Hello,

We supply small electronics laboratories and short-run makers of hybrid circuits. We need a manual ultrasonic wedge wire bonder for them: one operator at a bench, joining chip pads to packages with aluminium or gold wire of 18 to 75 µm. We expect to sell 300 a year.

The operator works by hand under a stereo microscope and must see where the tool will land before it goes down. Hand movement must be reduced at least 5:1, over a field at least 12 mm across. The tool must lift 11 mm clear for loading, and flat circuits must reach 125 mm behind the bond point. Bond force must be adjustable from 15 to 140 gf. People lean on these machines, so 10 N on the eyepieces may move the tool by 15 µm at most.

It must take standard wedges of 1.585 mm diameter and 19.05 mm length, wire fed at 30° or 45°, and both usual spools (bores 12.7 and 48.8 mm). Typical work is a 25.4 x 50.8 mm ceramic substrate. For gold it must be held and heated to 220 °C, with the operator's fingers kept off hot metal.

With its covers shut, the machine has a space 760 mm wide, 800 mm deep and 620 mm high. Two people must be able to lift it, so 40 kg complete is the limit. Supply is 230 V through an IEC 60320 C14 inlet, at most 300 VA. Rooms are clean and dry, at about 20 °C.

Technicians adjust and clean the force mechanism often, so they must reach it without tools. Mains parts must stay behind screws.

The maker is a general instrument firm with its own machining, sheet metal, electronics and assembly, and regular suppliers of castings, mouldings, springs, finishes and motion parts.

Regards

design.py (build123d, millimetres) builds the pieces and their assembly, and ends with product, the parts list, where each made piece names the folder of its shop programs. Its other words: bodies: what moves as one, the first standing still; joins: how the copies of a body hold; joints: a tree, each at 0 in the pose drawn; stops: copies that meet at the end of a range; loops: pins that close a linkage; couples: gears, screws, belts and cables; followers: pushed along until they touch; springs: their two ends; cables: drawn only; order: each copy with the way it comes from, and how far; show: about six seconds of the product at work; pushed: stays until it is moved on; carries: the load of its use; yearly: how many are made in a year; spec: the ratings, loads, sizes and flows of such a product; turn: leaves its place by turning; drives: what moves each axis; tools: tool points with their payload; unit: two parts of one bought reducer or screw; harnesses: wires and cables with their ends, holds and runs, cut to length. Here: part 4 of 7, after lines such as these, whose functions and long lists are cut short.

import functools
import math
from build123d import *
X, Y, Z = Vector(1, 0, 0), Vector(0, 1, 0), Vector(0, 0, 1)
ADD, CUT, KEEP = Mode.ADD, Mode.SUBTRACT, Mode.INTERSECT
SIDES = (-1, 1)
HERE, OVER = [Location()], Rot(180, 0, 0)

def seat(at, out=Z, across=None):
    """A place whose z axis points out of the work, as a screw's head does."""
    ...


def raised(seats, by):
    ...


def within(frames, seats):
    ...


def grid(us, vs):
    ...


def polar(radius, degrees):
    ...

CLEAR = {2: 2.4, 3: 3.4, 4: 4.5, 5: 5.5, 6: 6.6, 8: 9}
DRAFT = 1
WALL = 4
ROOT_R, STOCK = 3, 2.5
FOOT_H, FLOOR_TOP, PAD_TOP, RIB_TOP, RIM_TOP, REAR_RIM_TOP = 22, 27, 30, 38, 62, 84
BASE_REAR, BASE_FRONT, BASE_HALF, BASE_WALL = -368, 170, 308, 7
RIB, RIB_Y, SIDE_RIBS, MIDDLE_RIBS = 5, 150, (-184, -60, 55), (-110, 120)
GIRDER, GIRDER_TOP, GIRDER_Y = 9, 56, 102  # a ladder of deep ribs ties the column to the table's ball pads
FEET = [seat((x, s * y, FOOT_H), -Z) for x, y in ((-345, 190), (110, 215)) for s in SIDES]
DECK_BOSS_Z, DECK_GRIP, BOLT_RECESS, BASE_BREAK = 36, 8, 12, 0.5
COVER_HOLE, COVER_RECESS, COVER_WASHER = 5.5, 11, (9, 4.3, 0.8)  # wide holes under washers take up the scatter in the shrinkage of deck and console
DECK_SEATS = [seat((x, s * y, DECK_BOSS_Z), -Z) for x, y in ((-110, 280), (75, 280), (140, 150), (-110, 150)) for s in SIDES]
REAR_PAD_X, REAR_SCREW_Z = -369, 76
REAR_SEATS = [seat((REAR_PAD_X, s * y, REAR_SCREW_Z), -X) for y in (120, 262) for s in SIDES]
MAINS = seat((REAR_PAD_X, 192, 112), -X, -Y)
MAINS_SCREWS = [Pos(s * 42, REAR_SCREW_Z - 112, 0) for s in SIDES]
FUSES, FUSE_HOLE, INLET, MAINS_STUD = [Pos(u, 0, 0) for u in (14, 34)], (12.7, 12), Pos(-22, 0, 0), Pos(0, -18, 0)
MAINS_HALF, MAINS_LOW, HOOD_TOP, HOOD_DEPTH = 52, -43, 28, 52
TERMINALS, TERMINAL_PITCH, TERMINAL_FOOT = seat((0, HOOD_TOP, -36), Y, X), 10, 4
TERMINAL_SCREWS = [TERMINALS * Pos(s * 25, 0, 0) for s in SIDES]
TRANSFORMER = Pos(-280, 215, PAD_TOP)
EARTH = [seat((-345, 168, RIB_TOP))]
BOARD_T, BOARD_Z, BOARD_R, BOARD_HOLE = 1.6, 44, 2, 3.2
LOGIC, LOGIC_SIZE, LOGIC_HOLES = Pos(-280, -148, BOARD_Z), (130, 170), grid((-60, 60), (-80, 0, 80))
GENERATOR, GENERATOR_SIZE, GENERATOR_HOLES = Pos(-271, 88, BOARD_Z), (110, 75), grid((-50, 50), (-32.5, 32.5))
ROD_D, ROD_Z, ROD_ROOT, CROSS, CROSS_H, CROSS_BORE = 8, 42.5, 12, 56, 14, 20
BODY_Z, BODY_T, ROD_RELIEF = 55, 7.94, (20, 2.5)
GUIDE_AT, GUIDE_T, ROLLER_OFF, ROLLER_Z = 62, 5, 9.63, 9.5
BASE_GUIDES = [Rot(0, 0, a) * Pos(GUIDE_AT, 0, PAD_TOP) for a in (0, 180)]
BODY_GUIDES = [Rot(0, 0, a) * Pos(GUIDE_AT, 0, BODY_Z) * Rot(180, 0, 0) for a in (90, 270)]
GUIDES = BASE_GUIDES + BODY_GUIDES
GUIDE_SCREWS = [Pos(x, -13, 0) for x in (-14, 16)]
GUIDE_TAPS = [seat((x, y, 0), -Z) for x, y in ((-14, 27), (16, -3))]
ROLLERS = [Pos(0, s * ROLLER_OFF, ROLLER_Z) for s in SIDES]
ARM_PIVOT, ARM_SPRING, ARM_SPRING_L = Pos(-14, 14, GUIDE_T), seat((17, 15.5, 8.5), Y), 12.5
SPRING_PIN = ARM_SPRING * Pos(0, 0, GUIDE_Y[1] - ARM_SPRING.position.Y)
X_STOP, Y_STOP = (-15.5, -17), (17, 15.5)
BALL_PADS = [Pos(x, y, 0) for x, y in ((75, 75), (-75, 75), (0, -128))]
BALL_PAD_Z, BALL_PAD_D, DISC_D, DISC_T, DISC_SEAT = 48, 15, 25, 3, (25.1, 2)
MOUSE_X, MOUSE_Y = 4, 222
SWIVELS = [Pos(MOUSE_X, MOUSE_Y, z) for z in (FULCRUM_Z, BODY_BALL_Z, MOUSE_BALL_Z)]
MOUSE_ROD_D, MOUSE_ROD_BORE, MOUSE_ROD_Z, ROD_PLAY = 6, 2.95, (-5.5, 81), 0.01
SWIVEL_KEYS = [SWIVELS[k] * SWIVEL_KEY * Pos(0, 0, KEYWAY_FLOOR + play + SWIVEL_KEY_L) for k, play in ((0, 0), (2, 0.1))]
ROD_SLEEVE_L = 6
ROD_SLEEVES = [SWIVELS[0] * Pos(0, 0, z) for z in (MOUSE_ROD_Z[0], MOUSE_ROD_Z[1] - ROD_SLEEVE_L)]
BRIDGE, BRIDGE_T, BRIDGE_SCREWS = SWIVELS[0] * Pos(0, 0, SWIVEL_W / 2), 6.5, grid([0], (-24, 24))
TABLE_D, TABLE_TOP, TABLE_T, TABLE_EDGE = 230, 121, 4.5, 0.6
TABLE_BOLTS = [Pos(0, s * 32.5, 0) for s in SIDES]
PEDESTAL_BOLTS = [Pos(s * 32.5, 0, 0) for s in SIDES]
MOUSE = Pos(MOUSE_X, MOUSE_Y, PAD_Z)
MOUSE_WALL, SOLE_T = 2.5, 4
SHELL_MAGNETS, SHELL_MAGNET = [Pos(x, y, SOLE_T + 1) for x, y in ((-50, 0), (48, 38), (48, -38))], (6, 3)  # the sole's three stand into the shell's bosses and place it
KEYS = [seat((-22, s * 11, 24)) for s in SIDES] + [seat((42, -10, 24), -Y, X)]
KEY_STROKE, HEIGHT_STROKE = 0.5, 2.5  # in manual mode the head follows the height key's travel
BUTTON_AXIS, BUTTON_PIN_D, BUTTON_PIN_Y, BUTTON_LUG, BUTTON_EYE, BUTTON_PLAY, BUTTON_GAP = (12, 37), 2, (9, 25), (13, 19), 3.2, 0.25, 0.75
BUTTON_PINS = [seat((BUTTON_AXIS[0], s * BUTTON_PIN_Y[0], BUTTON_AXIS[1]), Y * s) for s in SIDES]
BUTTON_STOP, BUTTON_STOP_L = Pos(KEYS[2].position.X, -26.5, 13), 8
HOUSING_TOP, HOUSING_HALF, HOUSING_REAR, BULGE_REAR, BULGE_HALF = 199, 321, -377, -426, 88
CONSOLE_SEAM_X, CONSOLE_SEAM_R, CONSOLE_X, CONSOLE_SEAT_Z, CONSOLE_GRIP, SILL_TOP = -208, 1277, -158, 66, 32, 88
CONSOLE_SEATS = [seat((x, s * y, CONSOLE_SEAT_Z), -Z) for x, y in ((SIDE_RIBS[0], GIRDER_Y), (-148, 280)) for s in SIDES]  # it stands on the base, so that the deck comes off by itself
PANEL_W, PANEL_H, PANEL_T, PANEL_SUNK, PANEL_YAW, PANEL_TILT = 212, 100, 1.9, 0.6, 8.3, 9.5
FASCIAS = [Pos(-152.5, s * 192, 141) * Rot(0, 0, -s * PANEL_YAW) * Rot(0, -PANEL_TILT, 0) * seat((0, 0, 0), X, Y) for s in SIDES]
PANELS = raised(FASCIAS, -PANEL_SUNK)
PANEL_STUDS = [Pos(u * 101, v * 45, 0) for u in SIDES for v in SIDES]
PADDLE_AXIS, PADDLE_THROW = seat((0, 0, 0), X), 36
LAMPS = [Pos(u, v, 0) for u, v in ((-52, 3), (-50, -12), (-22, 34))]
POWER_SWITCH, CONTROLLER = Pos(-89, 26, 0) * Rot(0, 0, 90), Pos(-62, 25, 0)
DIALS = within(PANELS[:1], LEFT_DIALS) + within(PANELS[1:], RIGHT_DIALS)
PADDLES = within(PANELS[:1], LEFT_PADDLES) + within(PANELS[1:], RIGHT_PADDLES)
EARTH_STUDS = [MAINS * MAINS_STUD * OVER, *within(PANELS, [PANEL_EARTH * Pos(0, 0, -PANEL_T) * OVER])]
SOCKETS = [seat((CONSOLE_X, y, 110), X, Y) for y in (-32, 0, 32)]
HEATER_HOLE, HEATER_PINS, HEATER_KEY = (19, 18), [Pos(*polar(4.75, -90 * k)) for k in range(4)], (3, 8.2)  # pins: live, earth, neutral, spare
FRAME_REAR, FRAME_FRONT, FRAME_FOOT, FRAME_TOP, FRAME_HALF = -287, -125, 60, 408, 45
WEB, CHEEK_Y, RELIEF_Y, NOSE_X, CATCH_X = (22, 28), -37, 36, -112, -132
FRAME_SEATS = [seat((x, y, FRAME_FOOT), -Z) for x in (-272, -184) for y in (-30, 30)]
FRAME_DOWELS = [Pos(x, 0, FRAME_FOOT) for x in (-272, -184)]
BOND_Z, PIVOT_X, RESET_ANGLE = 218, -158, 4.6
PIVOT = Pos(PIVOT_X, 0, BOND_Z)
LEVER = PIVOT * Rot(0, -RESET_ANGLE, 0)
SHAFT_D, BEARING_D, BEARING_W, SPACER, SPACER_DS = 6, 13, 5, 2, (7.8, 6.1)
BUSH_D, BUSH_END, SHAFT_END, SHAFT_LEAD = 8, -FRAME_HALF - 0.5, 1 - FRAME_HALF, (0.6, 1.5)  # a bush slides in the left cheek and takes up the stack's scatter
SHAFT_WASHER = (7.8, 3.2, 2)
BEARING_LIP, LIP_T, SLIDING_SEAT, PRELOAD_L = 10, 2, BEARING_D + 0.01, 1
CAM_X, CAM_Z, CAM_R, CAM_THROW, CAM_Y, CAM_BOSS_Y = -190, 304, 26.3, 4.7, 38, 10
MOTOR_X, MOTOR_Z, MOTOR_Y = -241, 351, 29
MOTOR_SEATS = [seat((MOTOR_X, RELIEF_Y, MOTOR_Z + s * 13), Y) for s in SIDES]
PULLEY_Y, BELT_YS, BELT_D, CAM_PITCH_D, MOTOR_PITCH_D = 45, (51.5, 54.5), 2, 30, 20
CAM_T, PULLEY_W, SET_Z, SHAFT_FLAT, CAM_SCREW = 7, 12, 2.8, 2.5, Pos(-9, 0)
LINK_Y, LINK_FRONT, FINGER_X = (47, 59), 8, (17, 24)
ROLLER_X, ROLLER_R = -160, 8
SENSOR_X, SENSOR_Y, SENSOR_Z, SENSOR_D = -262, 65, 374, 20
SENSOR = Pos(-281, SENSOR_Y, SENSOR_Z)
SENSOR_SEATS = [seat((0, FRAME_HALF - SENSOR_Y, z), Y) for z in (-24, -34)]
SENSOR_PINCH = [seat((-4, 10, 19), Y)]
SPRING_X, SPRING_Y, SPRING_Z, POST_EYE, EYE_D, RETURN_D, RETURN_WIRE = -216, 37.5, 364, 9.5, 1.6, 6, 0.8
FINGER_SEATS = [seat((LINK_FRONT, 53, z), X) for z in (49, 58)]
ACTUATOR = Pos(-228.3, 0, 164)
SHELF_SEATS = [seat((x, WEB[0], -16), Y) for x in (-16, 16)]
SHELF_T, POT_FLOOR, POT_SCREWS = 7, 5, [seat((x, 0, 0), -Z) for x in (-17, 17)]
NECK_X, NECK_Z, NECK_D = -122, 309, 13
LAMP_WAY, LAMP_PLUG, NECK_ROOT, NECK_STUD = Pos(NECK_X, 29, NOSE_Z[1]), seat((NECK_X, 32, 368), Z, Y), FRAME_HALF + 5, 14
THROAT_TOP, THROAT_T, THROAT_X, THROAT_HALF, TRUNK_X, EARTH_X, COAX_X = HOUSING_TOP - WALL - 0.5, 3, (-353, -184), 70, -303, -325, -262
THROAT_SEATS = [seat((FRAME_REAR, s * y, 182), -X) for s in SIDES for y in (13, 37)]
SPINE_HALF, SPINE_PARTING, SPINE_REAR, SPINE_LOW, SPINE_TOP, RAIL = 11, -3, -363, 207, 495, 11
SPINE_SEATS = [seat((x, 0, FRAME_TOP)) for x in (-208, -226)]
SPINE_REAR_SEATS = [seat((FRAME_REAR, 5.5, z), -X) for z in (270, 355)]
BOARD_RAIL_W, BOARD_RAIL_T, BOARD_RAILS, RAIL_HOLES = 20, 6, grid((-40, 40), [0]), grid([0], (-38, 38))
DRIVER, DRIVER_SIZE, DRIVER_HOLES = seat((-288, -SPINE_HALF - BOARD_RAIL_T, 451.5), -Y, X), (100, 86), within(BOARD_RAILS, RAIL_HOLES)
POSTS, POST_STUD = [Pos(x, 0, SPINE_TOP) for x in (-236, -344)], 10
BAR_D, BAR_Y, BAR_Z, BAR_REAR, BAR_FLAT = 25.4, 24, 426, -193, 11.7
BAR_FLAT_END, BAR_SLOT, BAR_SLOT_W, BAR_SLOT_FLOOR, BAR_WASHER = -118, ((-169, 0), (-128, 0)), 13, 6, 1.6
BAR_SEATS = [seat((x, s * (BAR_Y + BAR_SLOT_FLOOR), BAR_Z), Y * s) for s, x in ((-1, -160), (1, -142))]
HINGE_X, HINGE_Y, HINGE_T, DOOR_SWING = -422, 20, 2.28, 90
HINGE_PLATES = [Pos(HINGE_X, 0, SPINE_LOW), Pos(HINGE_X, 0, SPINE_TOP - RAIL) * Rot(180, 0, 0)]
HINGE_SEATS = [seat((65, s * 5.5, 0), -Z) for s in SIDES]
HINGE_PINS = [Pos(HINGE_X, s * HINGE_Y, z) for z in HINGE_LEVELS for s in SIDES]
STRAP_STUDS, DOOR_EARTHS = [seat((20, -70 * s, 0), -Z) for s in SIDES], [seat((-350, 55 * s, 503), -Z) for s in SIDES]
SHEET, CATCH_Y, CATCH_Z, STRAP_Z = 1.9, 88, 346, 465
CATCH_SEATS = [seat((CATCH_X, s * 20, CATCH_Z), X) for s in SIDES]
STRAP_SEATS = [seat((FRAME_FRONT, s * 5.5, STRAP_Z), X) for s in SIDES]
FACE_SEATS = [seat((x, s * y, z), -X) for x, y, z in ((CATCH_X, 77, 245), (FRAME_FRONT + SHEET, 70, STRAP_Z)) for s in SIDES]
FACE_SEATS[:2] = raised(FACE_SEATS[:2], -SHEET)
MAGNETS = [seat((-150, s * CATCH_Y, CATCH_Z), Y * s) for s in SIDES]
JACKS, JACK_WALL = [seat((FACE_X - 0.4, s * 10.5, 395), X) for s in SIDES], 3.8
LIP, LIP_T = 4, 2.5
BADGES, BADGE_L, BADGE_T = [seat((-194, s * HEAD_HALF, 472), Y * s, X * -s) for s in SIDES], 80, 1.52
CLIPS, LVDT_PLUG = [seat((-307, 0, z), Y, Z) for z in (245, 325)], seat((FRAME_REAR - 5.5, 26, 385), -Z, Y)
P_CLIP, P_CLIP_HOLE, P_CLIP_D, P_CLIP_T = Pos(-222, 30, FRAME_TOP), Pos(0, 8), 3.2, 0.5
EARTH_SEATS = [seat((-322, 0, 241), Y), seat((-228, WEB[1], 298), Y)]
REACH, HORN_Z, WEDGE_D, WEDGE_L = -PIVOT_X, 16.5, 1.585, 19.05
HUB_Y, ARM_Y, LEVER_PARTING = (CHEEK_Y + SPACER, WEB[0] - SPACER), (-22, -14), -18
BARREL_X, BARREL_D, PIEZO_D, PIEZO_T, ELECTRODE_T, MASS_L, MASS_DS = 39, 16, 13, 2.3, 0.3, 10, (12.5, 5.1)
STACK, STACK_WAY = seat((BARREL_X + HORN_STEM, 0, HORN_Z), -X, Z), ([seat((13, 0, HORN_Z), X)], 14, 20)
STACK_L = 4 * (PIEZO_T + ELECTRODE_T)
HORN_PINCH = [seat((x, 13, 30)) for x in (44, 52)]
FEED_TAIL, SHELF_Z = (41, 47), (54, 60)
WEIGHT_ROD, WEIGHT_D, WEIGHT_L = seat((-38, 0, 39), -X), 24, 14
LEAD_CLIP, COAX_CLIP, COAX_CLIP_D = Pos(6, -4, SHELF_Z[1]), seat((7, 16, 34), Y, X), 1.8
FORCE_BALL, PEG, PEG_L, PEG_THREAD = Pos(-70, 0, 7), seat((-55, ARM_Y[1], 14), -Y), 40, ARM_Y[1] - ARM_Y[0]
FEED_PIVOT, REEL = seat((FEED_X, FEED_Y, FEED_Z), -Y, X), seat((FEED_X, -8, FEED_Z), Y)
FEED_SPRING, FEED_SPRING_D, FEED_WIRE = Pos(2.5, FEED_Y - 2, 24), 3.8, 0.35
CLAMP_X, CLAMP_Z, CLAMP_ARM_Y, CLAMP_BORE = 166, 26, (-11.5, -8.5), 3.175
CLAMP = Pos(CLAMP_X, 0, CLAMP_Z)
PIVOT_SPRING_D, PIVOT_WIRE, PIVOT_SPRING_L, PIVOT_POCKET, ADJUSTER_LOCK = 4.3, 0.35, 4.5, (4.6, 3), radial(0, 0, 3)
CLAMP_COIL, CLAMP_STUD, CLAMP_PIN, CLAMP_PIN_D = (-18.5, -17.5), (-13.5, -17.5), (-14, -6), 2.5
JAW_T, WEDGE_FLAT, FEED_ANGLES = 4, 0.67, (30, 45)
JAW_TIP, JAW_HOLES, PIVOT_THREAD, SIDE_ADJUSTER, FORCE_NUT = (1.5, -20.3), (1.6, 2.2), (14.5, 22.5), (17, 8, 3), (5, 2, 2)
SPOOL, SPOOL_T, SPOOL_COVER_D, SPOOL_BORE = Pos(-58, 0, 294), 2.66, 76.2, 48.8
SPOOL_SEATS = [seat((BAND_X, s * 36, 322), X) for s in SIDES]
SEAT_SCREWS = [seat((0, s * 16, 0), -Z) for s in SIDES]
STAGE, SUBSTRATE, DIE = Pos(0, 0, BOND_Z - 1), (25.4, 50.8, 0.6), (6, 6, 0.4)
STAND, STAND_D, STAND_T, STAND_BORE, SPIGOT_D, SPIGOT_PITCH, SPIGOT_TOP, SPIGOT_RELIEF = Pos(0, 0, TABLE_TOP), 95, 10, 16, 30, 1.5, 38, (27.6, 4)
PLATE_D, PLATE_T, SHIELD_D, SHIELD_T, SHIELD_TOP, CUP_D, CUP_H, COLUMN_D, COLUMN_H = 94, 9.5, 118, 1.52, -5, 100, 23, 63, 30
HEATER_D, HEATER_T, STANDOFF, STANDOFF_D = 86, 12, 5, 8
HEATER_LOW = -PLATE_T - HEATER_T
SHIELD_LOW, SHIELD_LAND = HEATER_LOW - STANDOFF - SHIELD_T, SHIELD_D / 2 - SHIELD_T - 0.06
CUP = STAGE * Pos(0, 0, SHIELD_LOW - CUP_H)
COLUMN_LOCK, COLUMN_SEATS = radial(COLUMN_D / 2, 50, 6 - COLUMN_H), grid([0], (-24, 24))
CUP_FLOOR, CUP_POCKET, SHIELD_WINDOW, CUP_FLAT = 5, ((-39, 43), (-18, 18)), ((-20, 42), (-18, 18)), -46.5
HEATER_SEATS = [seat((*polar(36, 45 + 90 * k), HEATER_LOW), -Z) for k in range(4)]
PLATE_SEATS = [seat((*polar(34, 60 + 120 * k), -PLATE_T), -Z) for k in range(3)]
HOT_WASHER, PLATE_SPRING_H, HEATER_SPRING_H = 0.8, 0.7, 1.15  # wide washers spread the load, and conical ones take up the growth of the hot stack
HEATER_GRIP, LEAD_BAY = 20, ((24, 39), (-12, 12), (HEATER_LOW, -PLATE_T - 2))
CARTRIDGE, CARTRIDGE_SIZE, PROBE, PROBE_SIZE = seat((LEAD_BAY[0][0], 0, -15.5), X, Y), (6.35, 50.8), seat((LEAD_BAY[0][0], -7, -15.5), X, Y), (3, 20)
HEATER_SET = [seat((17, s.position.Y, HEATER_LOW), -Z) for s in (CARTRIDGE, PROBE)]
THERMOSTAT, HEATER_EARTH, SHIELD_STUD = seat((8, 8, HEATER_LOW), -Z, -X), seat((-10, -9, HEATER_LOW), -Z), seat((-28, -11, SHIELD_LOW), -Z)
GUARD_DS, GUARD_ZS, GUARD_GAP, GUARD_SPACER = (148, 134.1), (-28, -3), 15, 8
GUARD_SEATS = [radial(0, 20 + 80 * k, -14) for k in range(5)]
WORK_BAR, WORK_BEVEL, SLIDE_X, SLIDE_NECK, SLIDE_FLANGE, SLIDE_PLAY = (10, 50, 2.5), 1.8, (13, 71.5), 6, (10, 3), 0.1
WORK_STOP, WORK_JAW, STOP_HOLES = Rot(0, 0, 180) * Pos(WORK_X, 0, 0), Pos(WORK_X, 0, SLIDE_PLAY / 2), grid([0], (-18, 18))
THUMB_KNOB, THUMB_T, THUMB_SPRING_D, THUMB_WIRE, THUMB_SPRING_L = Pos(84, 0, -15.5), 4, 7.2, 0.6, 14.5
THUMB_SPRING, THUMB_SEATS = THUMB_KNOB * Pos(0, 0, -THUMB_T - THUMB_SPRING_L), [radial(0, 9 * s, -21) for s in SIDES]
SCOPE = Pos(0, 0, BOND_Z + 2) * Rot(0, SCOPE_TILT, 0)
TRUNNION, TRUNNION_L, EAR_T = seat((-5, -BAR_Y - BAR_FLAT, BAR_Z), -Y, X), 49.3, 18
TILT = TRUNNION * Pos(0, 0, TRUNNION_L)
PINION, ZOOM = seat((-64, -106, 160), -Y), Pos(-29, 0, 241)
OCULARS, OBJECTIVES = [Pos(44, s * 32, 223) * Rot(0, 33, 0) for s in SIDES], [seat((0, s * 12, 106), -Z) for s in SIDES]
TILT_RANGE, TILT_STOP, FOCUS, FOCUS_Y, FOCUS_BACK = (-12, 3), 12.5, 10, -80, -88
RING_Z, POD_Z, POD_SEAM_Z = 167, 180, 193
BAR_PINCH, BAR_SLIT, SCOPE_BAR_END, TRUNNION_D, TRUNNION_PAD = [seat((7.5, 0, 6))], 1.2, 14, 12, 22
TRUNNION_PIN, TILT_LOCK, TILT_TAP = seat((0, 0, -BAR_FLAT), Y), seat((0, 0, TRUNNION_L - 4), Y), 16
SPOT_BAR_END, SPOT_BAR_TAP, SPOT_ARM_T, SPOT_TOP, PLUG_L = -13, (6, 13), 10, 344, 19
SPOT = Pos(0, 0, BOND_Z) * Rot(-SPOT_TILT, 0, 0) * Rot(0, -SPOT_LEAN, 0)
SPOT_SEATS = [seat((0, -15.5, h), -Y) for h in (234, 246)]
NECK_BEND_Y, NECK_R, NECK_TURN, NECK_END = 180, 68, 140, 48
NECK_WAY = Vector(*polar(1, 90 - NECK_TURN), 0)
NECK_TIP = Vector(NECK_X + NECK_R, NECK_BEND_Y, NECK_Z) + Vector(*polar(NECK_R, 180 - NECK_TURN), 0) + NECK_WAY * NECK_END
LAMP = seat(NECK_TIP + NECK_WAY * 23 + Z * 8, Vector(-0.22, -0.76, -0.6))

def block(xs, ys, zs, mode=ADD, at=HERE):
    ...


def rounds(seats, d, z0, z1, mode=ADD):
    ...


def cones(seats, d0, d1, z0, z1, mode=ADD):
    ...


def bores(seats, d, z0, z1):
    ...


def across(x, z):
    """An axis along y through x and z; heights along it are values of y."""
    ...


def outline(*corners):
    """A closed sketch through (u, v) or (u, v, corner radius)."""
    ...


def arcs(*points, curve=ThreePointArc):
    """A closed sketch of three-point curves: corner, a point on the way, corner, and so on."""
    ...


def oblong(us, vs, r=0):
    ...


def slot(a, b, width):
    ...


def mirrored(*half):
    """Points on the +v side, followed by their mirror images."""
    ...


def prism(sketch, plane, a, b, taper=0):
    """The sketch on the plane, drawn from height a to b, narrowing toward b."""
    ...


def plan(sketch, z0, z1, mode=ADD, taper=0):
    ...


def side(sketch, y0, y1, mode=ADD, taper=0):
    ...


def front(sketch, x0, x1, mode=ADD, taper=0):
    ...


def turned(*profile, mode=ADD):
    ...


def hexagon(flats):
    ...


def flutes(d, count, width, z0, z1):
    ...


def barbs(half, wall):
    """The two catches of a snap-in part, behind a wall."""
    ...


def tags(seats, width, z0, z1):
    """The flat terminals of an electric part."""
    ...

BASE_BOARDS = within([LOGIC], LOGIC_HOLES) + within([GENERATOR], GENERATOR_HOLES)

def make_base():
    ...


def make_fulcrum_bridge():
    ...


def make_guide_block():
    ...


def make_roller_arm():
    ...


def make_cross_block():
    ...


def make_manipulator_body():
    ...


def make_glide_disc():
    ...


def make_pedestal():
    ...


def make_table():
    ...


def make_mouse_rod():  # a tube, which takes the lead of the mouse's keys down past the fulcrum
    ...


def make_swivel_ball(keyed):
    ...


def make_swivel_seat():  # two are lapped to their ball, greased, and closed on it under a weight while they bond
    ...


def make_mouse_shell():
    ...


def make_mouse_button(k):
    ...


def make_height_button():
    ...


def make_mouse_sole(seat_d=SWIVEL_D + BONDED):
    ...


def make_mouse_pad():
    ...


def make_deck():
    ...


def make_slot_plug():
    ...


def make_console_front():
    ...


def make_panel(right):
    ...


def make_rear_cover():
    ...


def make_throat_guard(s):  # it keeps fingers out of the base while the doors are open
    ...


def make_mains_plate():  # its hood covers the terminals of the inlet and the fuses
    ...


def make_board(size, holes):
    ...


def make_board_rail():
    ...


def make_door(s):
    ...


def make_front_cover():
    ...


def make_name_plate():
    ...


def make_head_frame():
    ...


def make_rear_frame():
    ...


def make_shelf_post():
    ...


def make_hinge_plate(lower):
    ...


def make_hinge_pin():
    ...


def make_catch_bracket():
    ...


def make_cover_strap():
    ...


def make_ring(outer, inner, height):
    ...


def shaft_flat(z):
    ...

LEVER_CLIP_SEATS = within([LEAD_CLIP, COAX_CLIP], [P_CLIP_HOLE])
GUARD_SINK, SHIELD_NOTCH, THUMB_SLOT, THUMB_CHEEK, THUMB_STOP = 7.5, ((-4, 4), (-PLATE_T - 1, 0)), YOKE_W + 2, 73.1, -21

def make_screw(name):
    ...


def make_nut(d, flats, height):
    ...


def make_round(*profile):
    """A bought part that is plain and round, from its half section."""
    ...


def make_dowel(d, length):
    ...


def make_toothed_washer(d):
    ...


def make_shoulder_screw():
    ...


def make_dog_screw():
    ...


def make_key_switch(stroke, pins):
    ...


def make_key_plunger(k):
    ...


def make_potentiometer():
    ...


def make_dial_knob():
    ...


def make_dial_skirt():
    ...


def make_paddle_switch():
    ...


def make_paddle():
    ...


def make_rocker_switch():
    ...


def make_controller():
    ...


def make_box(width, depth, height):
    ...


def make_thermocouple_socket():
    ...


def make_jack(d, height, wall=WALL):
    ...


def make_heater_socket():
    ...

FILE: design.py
def make_thermostat():
    with BuildPart() as thermostat:
        turned((0, -6), (2, -6), (2, 0), (7.5, 0), (7.5, 10, 1), (0, 10))
        plan(hexagon(16), 0, 3)
        block((5, 11), (-1.5, 1.5), (8, 8.5), at=grid([0], (-3, 3)))
    return thermostat.part


def make_inlet():
    with BuildPart() as inlet:
        block((-13.7, 13.7), (-9.95, 9.95), (-17, 0))
        barbs(9.95, SHEET)
        plan(oblong((-15.5, 15.5), (-12, 12), 2), 0, 3)
        plan(outline((-12.2, -8.2), (12.2, -8.2), (12.2, 3), (7, 8.2), (-7, 8.2), (-12.2, 3)), -14, 3, CUT)
        block((-1, 1), (-2, 2), (-25, -1), at=[Pos(-7, -2), Pos(0, 2), Pos(7, -2)])
    return inlet.part


def make_fuse_holder():
    with BuildPart() as holder:
        turned((0, -30), (5, -30), (5, -10), (6.3, -10), (6.3, -5), (6.8, -SHEET), (6.3, -SHEET), (6.3, 0), (7.5, 0), (7.5, 3), (5.5, 3), (5.5, 7), (0, 7))
        block((-4, 4), (-0.6, 0.6), (5.5, 7), CUT)
        block((-7, 7), (FUSE_HOLE[1] - FUSE_HOLE[0] / 2 - 0.05, 7), (-10, 0), CUT)
        tags(grid((-3.5, 3.5), [0]), 4.8, -37, -30)
    return holder.part


def make_terminal_block():
    poles = [TERMINAL_PITCH * (k - 1.5) for k in range(4)]
    with BuildPart() as strip:
        plan(oblong((-30, 30), (-6, 6), 3), 0, TERMINAL_FOOT)
        plan(oblong((-20, 20), (-10, 10), 1), 0, 16)
        bores([seat((u, 0, 6), Y * s) for u in poles for s in SIDES], 4.5, 2, 10)
        bores(grid(poles, (-5, 5)), 5, 12, 16)
        bores(within([TERMINALS.inverse()], TERMINAL_SCREWS), CLEAR[3], 0, TERMINAL_FOOT)
    return strip.part


def make_motor():
    with BuildPart() as motor:
        turned((0, -98), (13, -98), (13, -78), (15, -78), (15, -32), (16, -32), (16, 0), (6.98, 0), (6.98, 3), (3.03, 3), (3.03, -8), (0, -8))
        bores([Pos(0, s * 13) for s in SIDES], 3, -7, 0)
    return motor.part


def make_motor_shaft():
    with BuildPart() as shaft:
        turned((0, -8), (2.99, -8), (2.99, 27), (0, 27))
        shaft_flat(PULLEY_Y + SET_Z - MOTOR_Y)
    return shaft.part


def make_dashpot_piston():
    eye = (LEVER * PEG).position.Z - ACTUATOR.position.Z
    with BuildPart() as piston:
        turned((0, 10), (6.47, 10), (6.47, 20), (1, 20), (1, eye - 3), (0, eye - 3))
        side(slot((-2, eye), (2, eye), 7), -1.5, 1.5)
        side(slot((-2, eye), (2, eye), 3.06), -2, 2, CUT)
    return piston.part


def make_tie_mount():
    with BuildPart() as mount:
        plan(oblong((-9.5, 9.5), (-9.5, 9.5), 1.5), 0, 2)
        plan(oblong((-4.5, 4.5), (-4.5, 4.5), 1), 2, MOUNT_H)
        block((-2, 2), (-5, 5), (2, 3.4), CUT, [Rot(0, 0, a) for a in (0, 90)])
    return mount.part


def make_cable_clip():
    with BuildPart() as clip:
        front(outline((-7, 0), (7, 0), (7, 14, 6), (-7, 14, 6)), -6, 6)
        bores([seat((0, 0, 7), X)], 9, -6, 6)
    return clip.part


def make_p_clip(d):
    loop = [seat((0, 0, P_CLIP_T + d / 2), X)]
    with BuildPart() as clip:
        plan(outline((-5, 0), (5, 0), (5, 12.5, 3), (-5, 12.5, 3)), 0, 2 * P_CLIP_T)
        rounds(loop, d + 2 * P_CLIP_T, -5, 5)
        bores(loop, d, -5, 5)
        bores([P_CLIP_HOLE], CLEAR[3], 0, 2 * P_CLIP_T)
    return clip.part


# Microscope and lamps
def dovetail(play):
    return outline(*((x, FOCUS_Y + y) for x, y in mirrored((-50, 9 - play), (-52, 9 - play), (-61 + play, 13 - play))))


def make_focus_block():
    with BuildPart() as carrier:
        side(outline((-52, 96, 1), (-80, 98, 3), (FOCUS_BACK, 108, 3), (FOCUS_BACK, 184, 1), (-52, 184)), -101, -62)
        rounds([PINION], 46, -6, 0)
        bores([PINION], 12.06, -12.5, 0)
        plan(dovetail(0), 120 - FOCUS, 190, CUT)
    return carrier.part


def make_focus_knuckle():
    tilt = SCOPE.inverse() * TILT
    u, y, w = tilt.position
    with BuildPart() as knuckle:
        side(outline((FOCUS_BACK, w - 18), (FOCUS_BACK, w + 18), (u - 18, w + 18, 17), (u - 18, w - 18, 17)), y - EAR_T, y)
        chamfer(knuckle.edges().group_by(Axis.Y)[0], 1.5)
        bores([tilt], 8.1, 0, EAR_T)
        add(prism(slot(polar(TILT_STOP, -90.9 + TILT_RANGE[1]), polar(TILT_STOP, -89.1 + TILT_RANGE[0]), 3.4), Plane(tilt), 0, 4), mode=CUT)
    return knuckle.part


def pod_neck(gap):
    return oblong((-56 - gap, 36 + gap), (-40 - gap, 40 + gap), 20 + gap)


def make_focus_slide():
    with BuildPart() as slide:
        plan(oblong((-63, 62), (-48, 48), 26), RING_Z, POD_Z)
        plan(outline((-51.8, FOCUS_Y - 12), (-42, FOCUS_Y - 12), (-15, -46), (-30, -38), (-51.8, -38)), RING_Z, POD_Z)
        plan(dovetail(0.05), 120, 208)
        plan(oblong((-51.8, -42), (FOCUS_Y - 12, FOCUS_Y + 12), 1.5), 120, 208)
        plan(oblong((-64, -42), (FOCUS_Y - 14, FOCUS_Y + 14), 1.5), 184 + FOCUS, 208)
        plan(pod_neck(0.05), RING_Z, POD_Z, CUT)
    return slide.part


def make_focus_knob():
    with BuildPart() as knob:
        turned((0, -12.5), (6, -12.5), (6, 1), (21.5, 1), (21, 19, 1), (19.5, 19), (19.5, 18), (0, 18))
    return knob.part


def pod_outline(rear=-78, nose=71, half=46):
    return outline(*mirrored((rear, half - 9, 22), (-24, half, 100), (nose, half, 24)))


def make_pod_body():
    with BuildPart() as pod:
        loft([Pos(0, 0, 103) * oblong((-34, 24), (-33, 33), 14).face(), Pos(0, 0, RING_Z) * pod_neck(0).face()], ruled=True)
        plan(pod_neck(0), RING_Z, POD_Z)
        plan(pod_outline(), POD_Z, POD_SEAM_Z)
        bores(OBJECTIVES, 20, 0, 3)
    return pod.part


def make_pod_cover():
    levels = ((POD_SEAM_Z, -78, 71, 46), (204, -74.5, 69, 45), (215, -70.5, 62, 43.3), (226, -66, 45, 41.3), (234, -62.5, 26, 39.3), (237, -60, 19, 37), (238, -57, 17, 34))
    with BuildPart() as cover:
        loft([Pos(0, 0, z) * pod_outline(*sizes).face() for z, *sizes in levels])
        cones(OCULARS, 42, 34, -14, 36)
        rounds(OCULARS, 25, 36, 56)
        cones([ZOOM], 41, 38, -5, 0)
        bores([ZOOM], 8.06, -10, 0)
    return cover.part


def make_fluted(d, bore, height, count, stem=0):
    with BuildPart() as ring:
        rounds(HERE, d, 0, height)
        flutes(d, count, 2, 3, height)
        if stem:
            rounds(HERE, bore, -stem, 0)
        else:
            bores(HERE, bore, 0, height)
    return ring.part


def make_lens(d):
    with BuildPart() as lens:
        revolve(Plane.XZ * arcs((0, 0), None, (d / 2, 0), None, (d / 2, 1), (d / 4, 1.75), (0, 2), None), Axis.Z)
    return lens.part


def make_spotlight():
    with BuildPart() as spot:
        turned((0, 92), (7, 92), (7, 88), (9, 88), (9, 122), (8, 122), (8, 150), (13, 152), (13, 168), (14.5, 170), (14.5, 256), (24, 256, 1), (24, 284), (23.4, 284.5), (24, 285),
               (24, 296, 3), (17, 298), (17, 311, 2), (12.5, 312), (12.5, 337), (8, SPOT_TOP), (0, SPOT_TOP))
        block((-5, 5), (-15.5, -12), (205, 252))
        bores(SPOT_SEATS, 3, -7, 0)
        for way in (Y * s - X for s in SIDES):
            rounds([seat((0, 0, 160), way)], 4, 10, 19)
            rounds([seat((0, 0, 160), way)], 14, 19, 24)
    return spot.part


def make_gooseneck():
    rib, start = 4, NECK_BEND_Y - NECK_ROOT
    with BuildLine() as path:
        run = Line((0, 0), (0, start))
        bend = JernArc(run @ 1, run % 1, NECK_R, -NECK_TURN)
        Line(bend @ 1, bend @ 1 + NECK_WAY * NECK_END)
    wire = path.wire()
    count = int((wire.length - 20) / rib) * 2
    stations = [(k * rib / 2, NECK_D - k % 2) for k in range(count + 1)] + [(wire.length, NECK_D)]
    rings = [Wire.make_circle(d / 2, Plane(wire @ (s / wire.length), x_dir=-Z, z_dir=wire % (s / wire.length))) for s, d in stations]
    with BuildPart() as neck:
        add(Solid.make_loft(rings, ruled=True))
        rounds(across(0, 0), 8, -NECK_STUD, 0)
    return neck.part


def make_lamp_head():
    neck = [LAMP.inverse() * seat(NECK_TIP, -NECK_WAY)]
    with BuildPart() as lamp:
        revolve(Plane.XZ * arcs((0, -26), None, (25, -26, 24), None, (26, 28, 3), (37.5, 42), (43, 62), None, (41.5, 62), (36.2, 42.8), (24.5, 29), None, (24.5, 23), None, (0, 23), None), Axis.Z)
        bores(neck, NECK_D + 0.1, 0, 12)
        bores(HERE, 4, -26, -18)
    return lamp.part


def make_lamp_screw():
    with BuildPart() as screw:
        turned((0, -8), (2, -8), (2, 0), (4, 0), (4, 2.5, 1.8), (0, 2.5))
        block((-2, 2), (-0.4, 0.4), (0.8, 2.5), CUT, [Rot(0, 0, a) for a in (0, 90)])
    return screw.part


# Places of the small parts
CAM = seat((CAM_X, 0, CAM_Z), Y, X)
MOTOR = seat((MOTOR_X, 0, MOTOR_Z), Y, X)
AXLE = seat((PIVOT_X, 0, BOND_Z), Y, X)
SHAFT_ENDS = [AXLE * Pos(0, 0, LINK_Y[1]), AXLE * Pos(0, 0, BUSH_END) * OVER]
FOLLOWER = seat((ROLLER_X, CAM_Y + 1, CAM_Z), Y, X)
BEARINGS = [s * Pos(0, 0, y) for s, ends in ((CAM, (CAM_BOSS_Y + LIP_T, RELIEF_Y)), (AXLE, HUB_Y), (AXLE, LINK_Y)) for y in (ends[0], ends[1] - BEARING_W)]
SPACERS = [CAM * Pos(0, 0, RELIEF_Y)] + [AXLE * Pos(0, 0, y) for y in (HUB_Y[1], FRAME_HALF)]
BELTS = [seat((CAM_X, y, CAM_Z), Y, (MOTOR_X - CAM_X, 0, MOTOR_Z - CAM_Z)) for y in BELT_YS]
SENSOR_ROD, LVDT, LVDT_L = seat((PIVOT_X, SENSOR_Y, SENSOR_Z), -X, Z), seat((SENSOR_X, SENSOR_Y, SENSOR_Z), -X), 37
RETURN_SPRING, RETURN_L = seat((SPRING_X + 0.1, SPRING_Y, SPRING_Z), X, Z), PIVOT_X - SPRING_X - 0.2
JAWS = LEVER * CLAMP
JAW_COIL = JAWS * across(*CLAMP_COIL)[0] * Pos(0, 0, CLAMP_ARM_Y[0])
JAW_STUD = JAWS * across(*CLAMP_STUD)[0] * Pos(0, 0, JAW_T)
JAW_AXIS = JAWS * across(0, 0)[0]
PIVOT_SPRING, ADJUSTER = (JAW_AXIS * Pos(0, 0, y) for y in (CLAMP_ARM_Y[0] - PIVOT_SPRING_L, ARM_Y[0] - 9))
JAW_SPRING_L, FEED_SPRING_L = 8, FEED_TAIL[0] - FEED_SPRING.position.Z
WAVE, TILT_WASHER, SPOOL_H, TRANSFORMER_H = 0.58, 1.6, 28, 48
TILT_SPRING_T, TILT_SPRING_H = 0.9, 1  # two nested disc springs press the tilt's friction faces with 2 kN
# Both earth joints of the hot end have a toothed washer that bites and a conical one that keeps the pressure
BLOCK_BOND, SHIELD_BOND = STAGE * HEATER_EARTH * Pos(0, 0, 0.8), STAGE * SHIELD_STUD * Pos(0, 0, 0.6)
SHIELD_NUTS = [SHIELD_BOND * Pos(0, 0, PLATE_SPRING_H + 2.4 * k) for k in range(2)]
PLATE_WASHERS, HEATER_WASHERS = raised(within([STAGE], PLATE_SEATS), HEATER_T), raised(within([STAGE], HEATER_SEATS), HEATER_GRIP)
DECK_WASHERS, CONSOLE_WASHERS = raised(DECK_SEATS, DECK_GRIP), raised(CONSOLE_SEATS, CONSOLE_GRIP)
ELECTRODES = [LEVER * STACK * Pos(0, 0, k * STACK_L / 4 + PIEZO_T) * Rot(0, 0, 25 * SIDES[k % 2]) for k in range(4)]
MOUNT_H, LEAN = 4.5, 1.5 * DRAFT
MOUNTS = {
    **{f"mains {name}": Pos(BASE_REAR + BASE_WALL - 1, y, REAR_RIM_TOP) * Rot(0, -LEAN, 0) * seat((0, 0, -14), X, Y) for name, y in (("earth", 95), ("right", 60), ("middle", -60), ("left", -200))},
    **{name: seat((x, y, FLOOR_TOP), Z, way) for name, x, y, way in (("switch", -270, -270, X), ("mouse 3", -105, 195, X + Y), ("mouse 4", -30, MOUSE_Y, X))},
    **{f"mouse {k}": Pos(MIDDLE_RIBS[0] - GIRDER / 2, 66 * s, GIRDER_TOP) * Rot(0, LEAN, 0) * seat((0, 0, -10), -X, Y) for k, s in enumerate(SIDES, 1)},
    **{name: seat((FRAME_REAR, y, z), -X, way) for name, y, z, way in (("generator", 0, 76, Y), ("secondary", 33, 100, Y), ("right panel", 0, 124, Y), ("trunk", 5, 160, Z), ("earth", 30, 160, Z), ("riser", -25, 160, Z),
                                                                               ("riser foot", -35, 83, Y))},
    **{name: seat((x, WEB[0], z), -Y, Z) for name, x, z in (("web", -190, 348), ("coil", -264, 245))},
    **{f"motor {name}": seat((-312, SPINE_PARTING - 3, z), -Y, Z) for name, z in (("high", 312), ("low", 262))},
    "thermocouple": seat((CONSOLE_X - WALL, 42, 130), -X, Y), "primary": MAINS * seat((-41, HOOD_TOP, -14), Y, X),
    "coax": seat((COAX_X, WEB[1], 160), Y, Z), "frame top": seat((-225, -32, FRAME_TOP), Z, X), "link": seat((-186, FRAME_HALF, 250), Y, X),
    "rib": Pos(0, FRAME_HALF + STOCK, 230) * Rot(-LEAN, 0, 0) * seat((-235, -7, 0), Z, X), "sole": MOUSE * seat((36, 8, SOLE_T), Z, Y),
}

# Screws on the rollers, pulleys, cam, link and bond lever, the swivels' keys and all shoulder screws go in with locking compound; the wedge screw and those that lock a setting go in dry
SCREWS = {
    "Guide screw": ("ISO4762 M4x12", raised(within(BASE_GUIDES, GUIDE_SCREWS), GUIDE_T)),
    "Body screw": ("ISO7380 M4x12", raised(within(BODY_GUIDES, GUIDE_TAPS), BODY_T)),
    "Roller screw": ("ISO7380 M4x10", raised(within(GUIDES, ROLLERS), 6)),
    "Spring guide screw": ("ISO7380 M3x12", within(GUIDES, [SPRING_PIN])),
    "Bridge screw": ("ISO7380 M4x12", within([BRIDGE], BRIDGE_SCREWS)),
    "Pedestal screw": ("ISO10642 M5x20", within(raised(PEDESTAL_BOLTS, BODY_Z), [OVER])),
    "Table screw": ("ISO10642 M5x16", raised(TABLE_BOLTS, TABLE_TOP)),
    "Deck screw": ("ISO4762 M4x16", raised(DECK_WASHERS, COVER_WASHER[2])),
    "Console screw": ("ISO4762 M4x40", raised(CONSOLE_WASHERS, COVER_WASHER[2])),
    "Rear cover screw": ("ISO7380 M4x20", raised(REAR_SEATS, REAR_PAD_X - HOUSING_REAR)),
    "Mains plate screw": ("ISO7380 M3x8", raised(within([MAINS], MAINS_SCREWS), SHEET)),
    "Board screw": ("ISO4762 M3x8", raised(BASE_BOARDS, BOARD_T)),
    "Driver screw": ("ISO4762 M3x20", raised(within([DRIVER], DRIVER_HOLES), BOARD_T)),
    "Terminal screw": ("ISO7380 M3x8", raised(within([MAINS], TERMINAL_SCREWS), TERMINAL_FOOT)),
    "Transformer bolt": ("ISO4762 M6x55", raised([TRANSFORMER], TRANSFORMER_H)),
    "Earth screw": ("ISO4762 M4x8", raised(EARTH, 0.8)),
    "Head earth screw": ("ISO4762 M5x8", raised(EARTH_SEATS, 1.2)),
    "Frame bolt": ("ISO4762 M6x40", raised(FRAME_SEATS, 28)),
    "Rear frame top screw": ("ISO4762 M5x20", raised(SPINE_SEATS, RAIL - 1)),
    "Rear frame screw": ("ISO4762 M4x16", raised(SPINE_REAR_SEATS, 8)),
    "Hinge plate screw": ("ISO7380 M4x10", raised(within(HINGE_PLATES, HINGE_SEATS), HINGE_T)),
    "Bracket screw": ("ISO7380 M4x10", raised(CATCH_SEATS + STRAP_SEATS, SHEET)),
    "Front cover screw": ("ISO4762 M4x10", raised(FACE_SEATS, SHEET)),
    "Motor screw": ("ISO10642 M3x12", MOTOR_SEATS),
    "Cam screw": ("ISO10642 M3x16", raised([CAM * CAM_SCREW], PULLEY_Y + PULLEY_W)),
    "Pulley set screw": ("ISO4026 M3x6", within([CAM, MOTOR], [seat((0, -SHAFT_FLAT - 6, PULLEY_Y + SET_Z), -Y)])),
    "Follower screw": ("ISO7380 M5x20", [FOLLOWER * OVER]),
    "Finger screw": ("ISO4762 M3x25", raised(within([PIVOT], FINGER_SEATS), 16)),
    "Shaft screw": ("ISO4762 M3x10", raised(SHAFT_ENDS, SHAFT_WASHER[2])),
    "Sensor clamp screw": ("ISO4762 M4x16", within([SENSOR], raised(SENSOR_SEATS, 8) + SENSOR_PINCH)),
    "Shelf screw": ("ISO4762 M4x12", raised(within([ACTUATOR], SHELF_SEATS), WEB[1] - WEB[0])),
    "Pot screw": ("ISO10642 M3x12", within([ACTUATOR], raised(POT_SCREWS, SHELF_T))),
    "Horn clamp screw": ("ISO4762 M3x20", within([LEVER], HORN_PINCH)),
    "Preload screw": ("ISO4762 M5x30", raised([LEVER * STACK], STACK_L + MASS_L)),
    "Wedge screw": ("ISO4026 M2x2", [LEVER * seat((REACH + WEDGE_FLAT + 2, 0, HORN_Z), X)]),
    "Weight rod": ("ROD M5x60", raised([LEVER * WEIGHT_ROD], 52)),
    "Spool spindle": ("ROD M4x35", raised([LEVER * REEL], 26)),
    "Adjuster lock screw": ("ISO4026 M2x6", raised([ADJUSTER * ADJUSTER_LOCK], SIDE_ADJUSTER[2] / 2 + 6)),
    "Jaw stud": ("ROD M2x25", raised([JAW_STUD], 14.5)),
    "Spool bracket screw": ("ISO7380 M4x20", raised(SPOOL_SEATS, SPOOL_T)),
    "Spool seat screw": ("ISO7380 M3x8", raised(within([SPOOL], SEAT_SCREWS), SPOOL_T)),
    "Bar screw": ("ISO4762 M6x30", raised(BAR_SEATS, BAR_WASHER)),
    "Bar pinch screw": ("ISO4762 M4x16", within([Pos(0, -BAR_Y, BAR_Z)], BAR_PINCH)),
    "Tilt screw": ("ISO7380 M8x35", raised([TILT], EAR_T + TILT_WASHER + TILT_SPRING_T + TILT_SPRING_H)),
    "Tilt lock screw": ("ISO4026 M4x12", raised([TRUNNION * TILT_LOCK], 16)),
    "Spot arm screw": ("ISO10642 M6x20", [seat((SPOT_BAR_END + SPOT_ARM_T, BAR_Y, BAR_Z), X)]),
    "Spotlight screw": ("ISO4762 M3x10", raised(within([SPOT], SPOT_SEATS), 5)),
    "Throat guard screw": ("ISO7380 M4x10", raised(THROAT_SEATS, THROAT_T)),
    "Clip screw": ("ISO7380 M3x6", raised([P_CLIP * P_CLIP_HOLE, *within([LEVER], LEVER_CLIP_SEATS)], 2 * P_CLIP_T)),
    "Door earth screw": ("ISO7380 M3x6", DOOR_EARTHS),
    "Column lock screw": ("ISO4026 M5x16", raised([CUP * COLUMN_LOCK], 16 + (SPIGOT_D - COLUMN_D) / 2)),
    "Cup screw": ("ISO4762 M4x12", raised(within([CUP], COLUMN_SEATS), CUP_FLOOR)),
    "Heater screw": ("ISO4762 M4x30", raised(HEATER_WASHERS, HOT_WASHER + HEATER_SPRING_H)),
    "Hot plate screw": ("ISO4762 M3x18", raised(PLATE_WASHERS, HOT_WASHER + PLATE_SPRING_H)),
    "Heater set screw": ("ISO4026 M3x3", [STAGE * s * Pos(0, 0, HEATER_LOW - CARTRIDGE.position.Z + d / 2 + 3) for s, (d, _) in zip(HEATER_SET, (CARTRIDGE_SIZE, PROBE_SIZE))]),
    "Heater earth screw": ("ISO4762 M4x12", raised([BLOCK_BOND], HOT_WASHER + HEATER_SPRING_H)),
    "Guard ring screw": ("ISO10642 M3x20", raised(within([STAGE], GUARD_SEATS), (GUARD_DS[0] - GUARD_SINK + 2.24 * 3) / 2)),
    "Thumb bracket screw": ("ISO7380 M3x10", within(raised(within([STAGE], THUMB_SEATS), SHIELD_LAND), [OVER])),
    "Thumb knob screw": ("ISO4762 M3x10", raised([STAGE * THUMB_KNOB * OVER], THUMB_T)),
    "Finger knob screw": ("ISO4762 M3x8", [STAGE * THUMB_SPRING]),
    "Work bar screw": ("ISO10642 M3x6", raised(within([STAGE], within([WORK_STOP], STOP_HOLES) + [WORK_JAW]), WORK_BAR[2])),
}


def copies(places, piece):
    return [place * piece for place in places]


def screws(name):
    return copies(SCREWS[name][1], make_screw(SCREWS[name][0]))


if __name__ == "__main__":
    assembly = Compound(children=[
        Location() * make_base(),  # Base-1
        *copies(FEET, make_round((0, -8), (3, -8), (3, 0), (17, 0), (15, FOOT_H, 2), (0, FOOT_H))),  # Foot

        *copies(raised(BALL_PADS, BALL_PAD_Z), make_round((0, -8), (BALL_PAD_D / 2, -8), (BALL_PAD_D / 2, 0), (9, 0), (9, 2), (4, 3), (3.9, 6, 2.9), (0, 6))),  # Ball pad
        *copies(GUIDES, make_guide_block()),  # Guide block
        *copies(GUIDES, make_roller_arm()),  # Roller arm
        *copies(within(GUIDES, [ARM_PIVOT]), make_shoulder_screw()),  # Arm pivot
        *copies(within(GUIDES, [ARM_SPRING]), make_ring(4.6, 3.4, ARM_SPRING_L)),  # Roller spring
        *copies(within(GUIDES, ROLLERS), make_round((2, 0), (6.5, 0), (6.5, 0.4), (5, 3), (6.5, 5.6), (6.5, 6), (2, 6))),  # Vee roller
        Pos(0, 0, ROD_Z) * make_cross_block(),  # Cross block-1
        *copies([seat(Z * ROD_Z + way * ROD_ROOT, way) for way in (X, -X, Y, -Y)], make_dowel(ROD_D, 80)),  # Guide rod
        *copies([Pos(*X_STOP, 25), Pos(*Y_STOP, 45)], make_dowel(4, 16)),  # Travel stop
        *copies(raised(FRAME_DOWELS, -10), make_dowel(5, 16)),  # Frame dowel
        Pos(0, 0, BODY_Z) * make_manipulator_body(),  # Manipulator body-1
        *copies(raised(BALL_PADS, BODY_Z + DISC_SEAT[1] - DISC_T), make_glide_disc()),  # Glide disc
        Pos(0, 0, BODY_Z + BODY_T) * make_pedestal(),  # Pedestal-1
        Pos(0, 0, TABLE_TOP) * make_table(),  # Table-1
        BRIDGE * make_fulcrum_bridge(),  # Fulcrum bridge-1
        *copies(within(SWIVELS, [Rot(0, 180, 0), *HERE]), make_swivel_seat()),  # Swivel seat
        SWIVELS[1] * make_swivel_ball(False),  # Swivel ball-1
        *copies(SWIVELS[::2], make_swivel_ball(True)),  # Keyed ball
        *copies(SWIVEL_KEYS, make_dog_screw()),  # Swivel key
        SWIVELS[0] * make_mouse_rod(),  # Mouse rod-1
        *copies(ROD_SLEEVES, make_ring(MOUSE_ROD_BORE, 2.1, ROD_SLEEVE_L)),  # Rod sleeve
        MOUSE * make_mouse_pad(),  # Mouse pad-1
        MOUSE * make_mouse_sole(),  # Mouse sole-1
        MOUSE * make_mouse_shell(),  # Mouse shell-1
        *copies(within([MOUSE], within(SHELL_MAGNETS, [OVER]) + SHELL_MAGNETS), make_round((0, 0), (3, 0), (3, 3), (0, 3))),  # Mouse magnet
        MOUSE * make_mouse_button(0),  # Bond button-1
        MOUSE * make_mouse_button(1),  # Stitch button-1
        MOUSE * make_height_button(),  # Height button-1
        *copies(within([MOUSE], BUTTON_PINS), make_dowel(BUTTON_PIN_D, BUTTON_PIN_Y[1] - BUTTON_PIN_Y[0])),  # Button pin
        MOUSE * BUTTON_STOP * make_dowel(BUTTON_PIN_D, BUTTON_STOP_L),  # Button stop-1
        *copies(within([MOUSE], KEYS[:2]), make_key_switch(KEY_STROKE, (-2, 2))),  # Key switch
        *copies(within([MOUSE], KEYS[:2]), make_key_plunger(0)),  # Key plunger
        MOUSE * KEYS[2] * make_key_switch(HEIGHT_STROKE, (-2.5, 0, 2.5)),  # Height key-1
        MOUSE * KEYS[2] * make_key_plunger(2),  # Height key plunger-1
        Location() * make_deck(),  # Deck-1
        Location() * make_slot_plug(),  # Slot plug-1
        Location() * make_console_front(),  # Console front-1
        Location() * make_rear_cover(),  # Rear cover-1
        Location() * make_throat_guard(-1),  # Left throat guard-1
        Location() * make_throat_guard(1),  # Right throat guard-1
        *copies(DECK_SEATS + CONSOLE_SEATS + FACE_SEATS, make_round((2, -8), (2.5, -8), (2.5, 0), (2, 0))),  # Insert
        *copies(DECK_WASHERS + CONSOLE_WASHERS, make_ring(*COVER_WASHER)),  # Cover washer
        PANELS[0] * make_panel(False),  # Left panel-1
        PANELS[1] * make_panel(True),  # Right panel-1
        *copies(within(within(PANELS, PANEL_STUDS), [OVER]), make_round((0, 0), (1.5, 0), (1.5, 10), (0, 10))),  # Panel stud
        *copies(within(raised(within(FASCIAS, PANEL_STUDS), -1.5 * WALL), [OVER]), make_nut(3, 5.5, 2.4)),  # Panel nut
        *copies(DIALS, make_potentiometer()),  # Potentiometer
        *copies(DIALS, make_round((0, -6), (3.175, -6), (3.175, 16), (0, 16))),  # Potentiometer shaft
        *copies(DIALS, make_nut(10, 13, 2)),  # Potentiometer nut
        *copies(DIALS, make_dial_knob()),  # Dial knob
        *copies(DIALS, make_dial_skirt()),  # Dial skirt
        *copies(raised(DIALS, 21), make_round((0, 0), (5.5, 0), (5.5, 3, 2.5), (0, 3))),  # Dial cap
        *copies(PADDLES, make_paddle_switch()),  # Paddle switch
        *copies(within(PADDLES, [Rot(-PADDLE_THROW / 2, 0, 0)]), make_paddle()),  # Paddle
        PANELS[0] * POWER_SWITCH * make_rocker_switch(),  # Power switch-1
        *copies(raised(within(PANELS[:1], LAMPS), -PANEL_T - 1), make_round((0, -4), (0.3, -4), (0.3, 0), (1.9, 0), (1.9, 1), (1.5, 1), (1.5, 5.16, 1.4), (0, 5.16))),  # Indicator
        PANELS[1] * CONTROLLER * make_controller(),  # Temperature controller-1
        PANELS[1] * CONTROLLER * Pos(1, 0, 5) * make_box(42, 18, 1),  # Controller window-1
        SOCKETS[0] * make_thermocouple_socket(),  # Thermocouple socket-1
        SOCKETS[1] * make_heater_socket(),  # Workholder socket-1
        SOCKETS[1] * Pos(0, 0, -WALL) * OVER * make_nut(HEATER_HOLE[0], 24, 3),  # Socket nut-1
        SOCKETS[2] * make_jack(9, 6),  # Accessory socket-1
        MAINS * make_mains_plate(),  # Mains plate-1
        MAINS * INLET * Pos(0, 0, SHEET) * make_inlet(),  # Mains inlet-1
        *copies(raised(within([MAINS], FUSES), SHEET), make_fuse_holder()),  # Fuse holder
        *copies(raised(EARTH_STUDS, -SHEET), make_round((0, 0), (2, 0), (2, 12), (0, 12))),  # Earth stud
        *copies(within(EARTH_STUDS, [Pos(0, 0, 0.8 + 3.2 * k) for k in range(2)]), make_nut(4, 7, 3.2)),  # Earth nut
        MAINS * TERMINALS * make_terminal_block(),  # Terminal block-1
        *copies(within(raised(within([MAINS], TERMINAL_SCREWS), -SHEET), [OVER]), make_round((1.5, -0.9), (2.1, -0.9), (2.1, 0), (3.15, 0), (3.15, 1.5), (1.5, 1.5))),  # Clinch nut
        TRANSFORMER * make_round((18, 1.5, 8), (56, 1.5, 10), (56, 47.5, 10), (18, 47.5, 8)),  # Transformer-1
        *copies([TRANSFORMER * Pos(0, 0, z) for z in (0, 47.5)], make_ring(90, 42, 1.5)),  # Transformer pad
        TRANSFORMER * Pos(0, 0, TRANSFORMER_H) * make_round((3.3, -1.5), (9, -1.5), (19, 1), (44, 1), (44, 2.5), (18.8, 2.5), (8.8, 0), (3.3, 0)),  # Transformer washer-1
        *copies([*EARTH, *EARTH_STUDS, STAGE * HEATER_EARTH], make_toothed_washer(4)),  # Earth washer
        LOGIC * make_board(LOGIC_SIZE, LOGIC_HOLES),  # Logic board-1
        GENERATOR * make_board(GENERATOR_SIZE, GENERATOR_HOLES),  # Generator board-1
        DRIVER * make_board(DRIVER_SIZE, DRIVER_HOLES),  # Driver board-1
        *copies(within([DRIVER], BOARD_RAILS), make_board_rail()),  # Board rail
        Location() * make_head_frame(),  # Head frame-1
        Location() * make_rear_frame(),  # Rear frame-1
        *copies(POSTS, make_shelf_post()),  # Shelf post
        HINGE_PLATES[0] * make_hinge_plate(True),  # Hinge plate-1
        HINGE_PLATES[1] * make_hinge_plate(False),  # Upper hinge plate-1
        *copies(HINGE_PINS, make_hinge_pin()),  # Hinge pin
        *copies(within(raised(HINGE_PINS, -HINGE_T), [OVER]), make_nut(4, 7, 3.2)),  # Hinge nut
        *copies(CLIPS, make_cable_clip()),  # Cable clip
        *copies([P_CLIP, LEVER * LEAD_CLIP], make_p_clip(P_CLIP_D)),  # P-clip
        LEVER * COAX_CLIP * make_p_clip(COAX_CLIP_D),  # Coax clip-1
        *copies(MOUNTS.values(), make_tie_mount()),  # Tie mount
        *copies(EARTH_SEATS, make_ring(15, 5.3, 1.2)),  # Head earth washer
        Pos(CATCH_X, 0, CATCH_Z) * make_catch_bracket(),  # Catch bracket-1
        seat((FRAME_FRONT, 0, STRAP_Z), X, Y) * make_cover_strap(),  # Cover strap-1
        Location() * make_front_cover(),  # Front cover-1
        Location() * make_door(-1),  # Left door-1
        Location() * make_door(1),  # Right door-1
        *copies(BADGES, make_name_plate()),  # Name plate
        *copies(MAGNETS, make_round((0, 0), (5, 0), (5, 3), (0, 3))),  # Door magnet
        *copies(DOOR_EARTHS, make_round((1.5, -6), (2, -6), (2, 0), (1.5, 0))),  # Door insert
        *copies(within(HINGE_PLATES[1:], STRAP_STUDS), make_round((0, 0), (1.5, 0), (1.5, 8), (0, 8))),  # Strap stud
        *copies(raised(within(HINGE_PLATES[1:], STRAP_STUDS), HINGE_T), make_nut(3, 5.5, 2.4)),  # Strap nut
        *copies(JACKS, make_jack(8, 5, JACK_WALL)),  # Lamp jack
        MOTOR * Pos(0, 0, MOTOR_Y) * make_motor(),  # Height motor-1
        MOTOR * Pos(0, 0, MOTOR_Y) * make_motor_shaft(),  # Height motor shaft-1
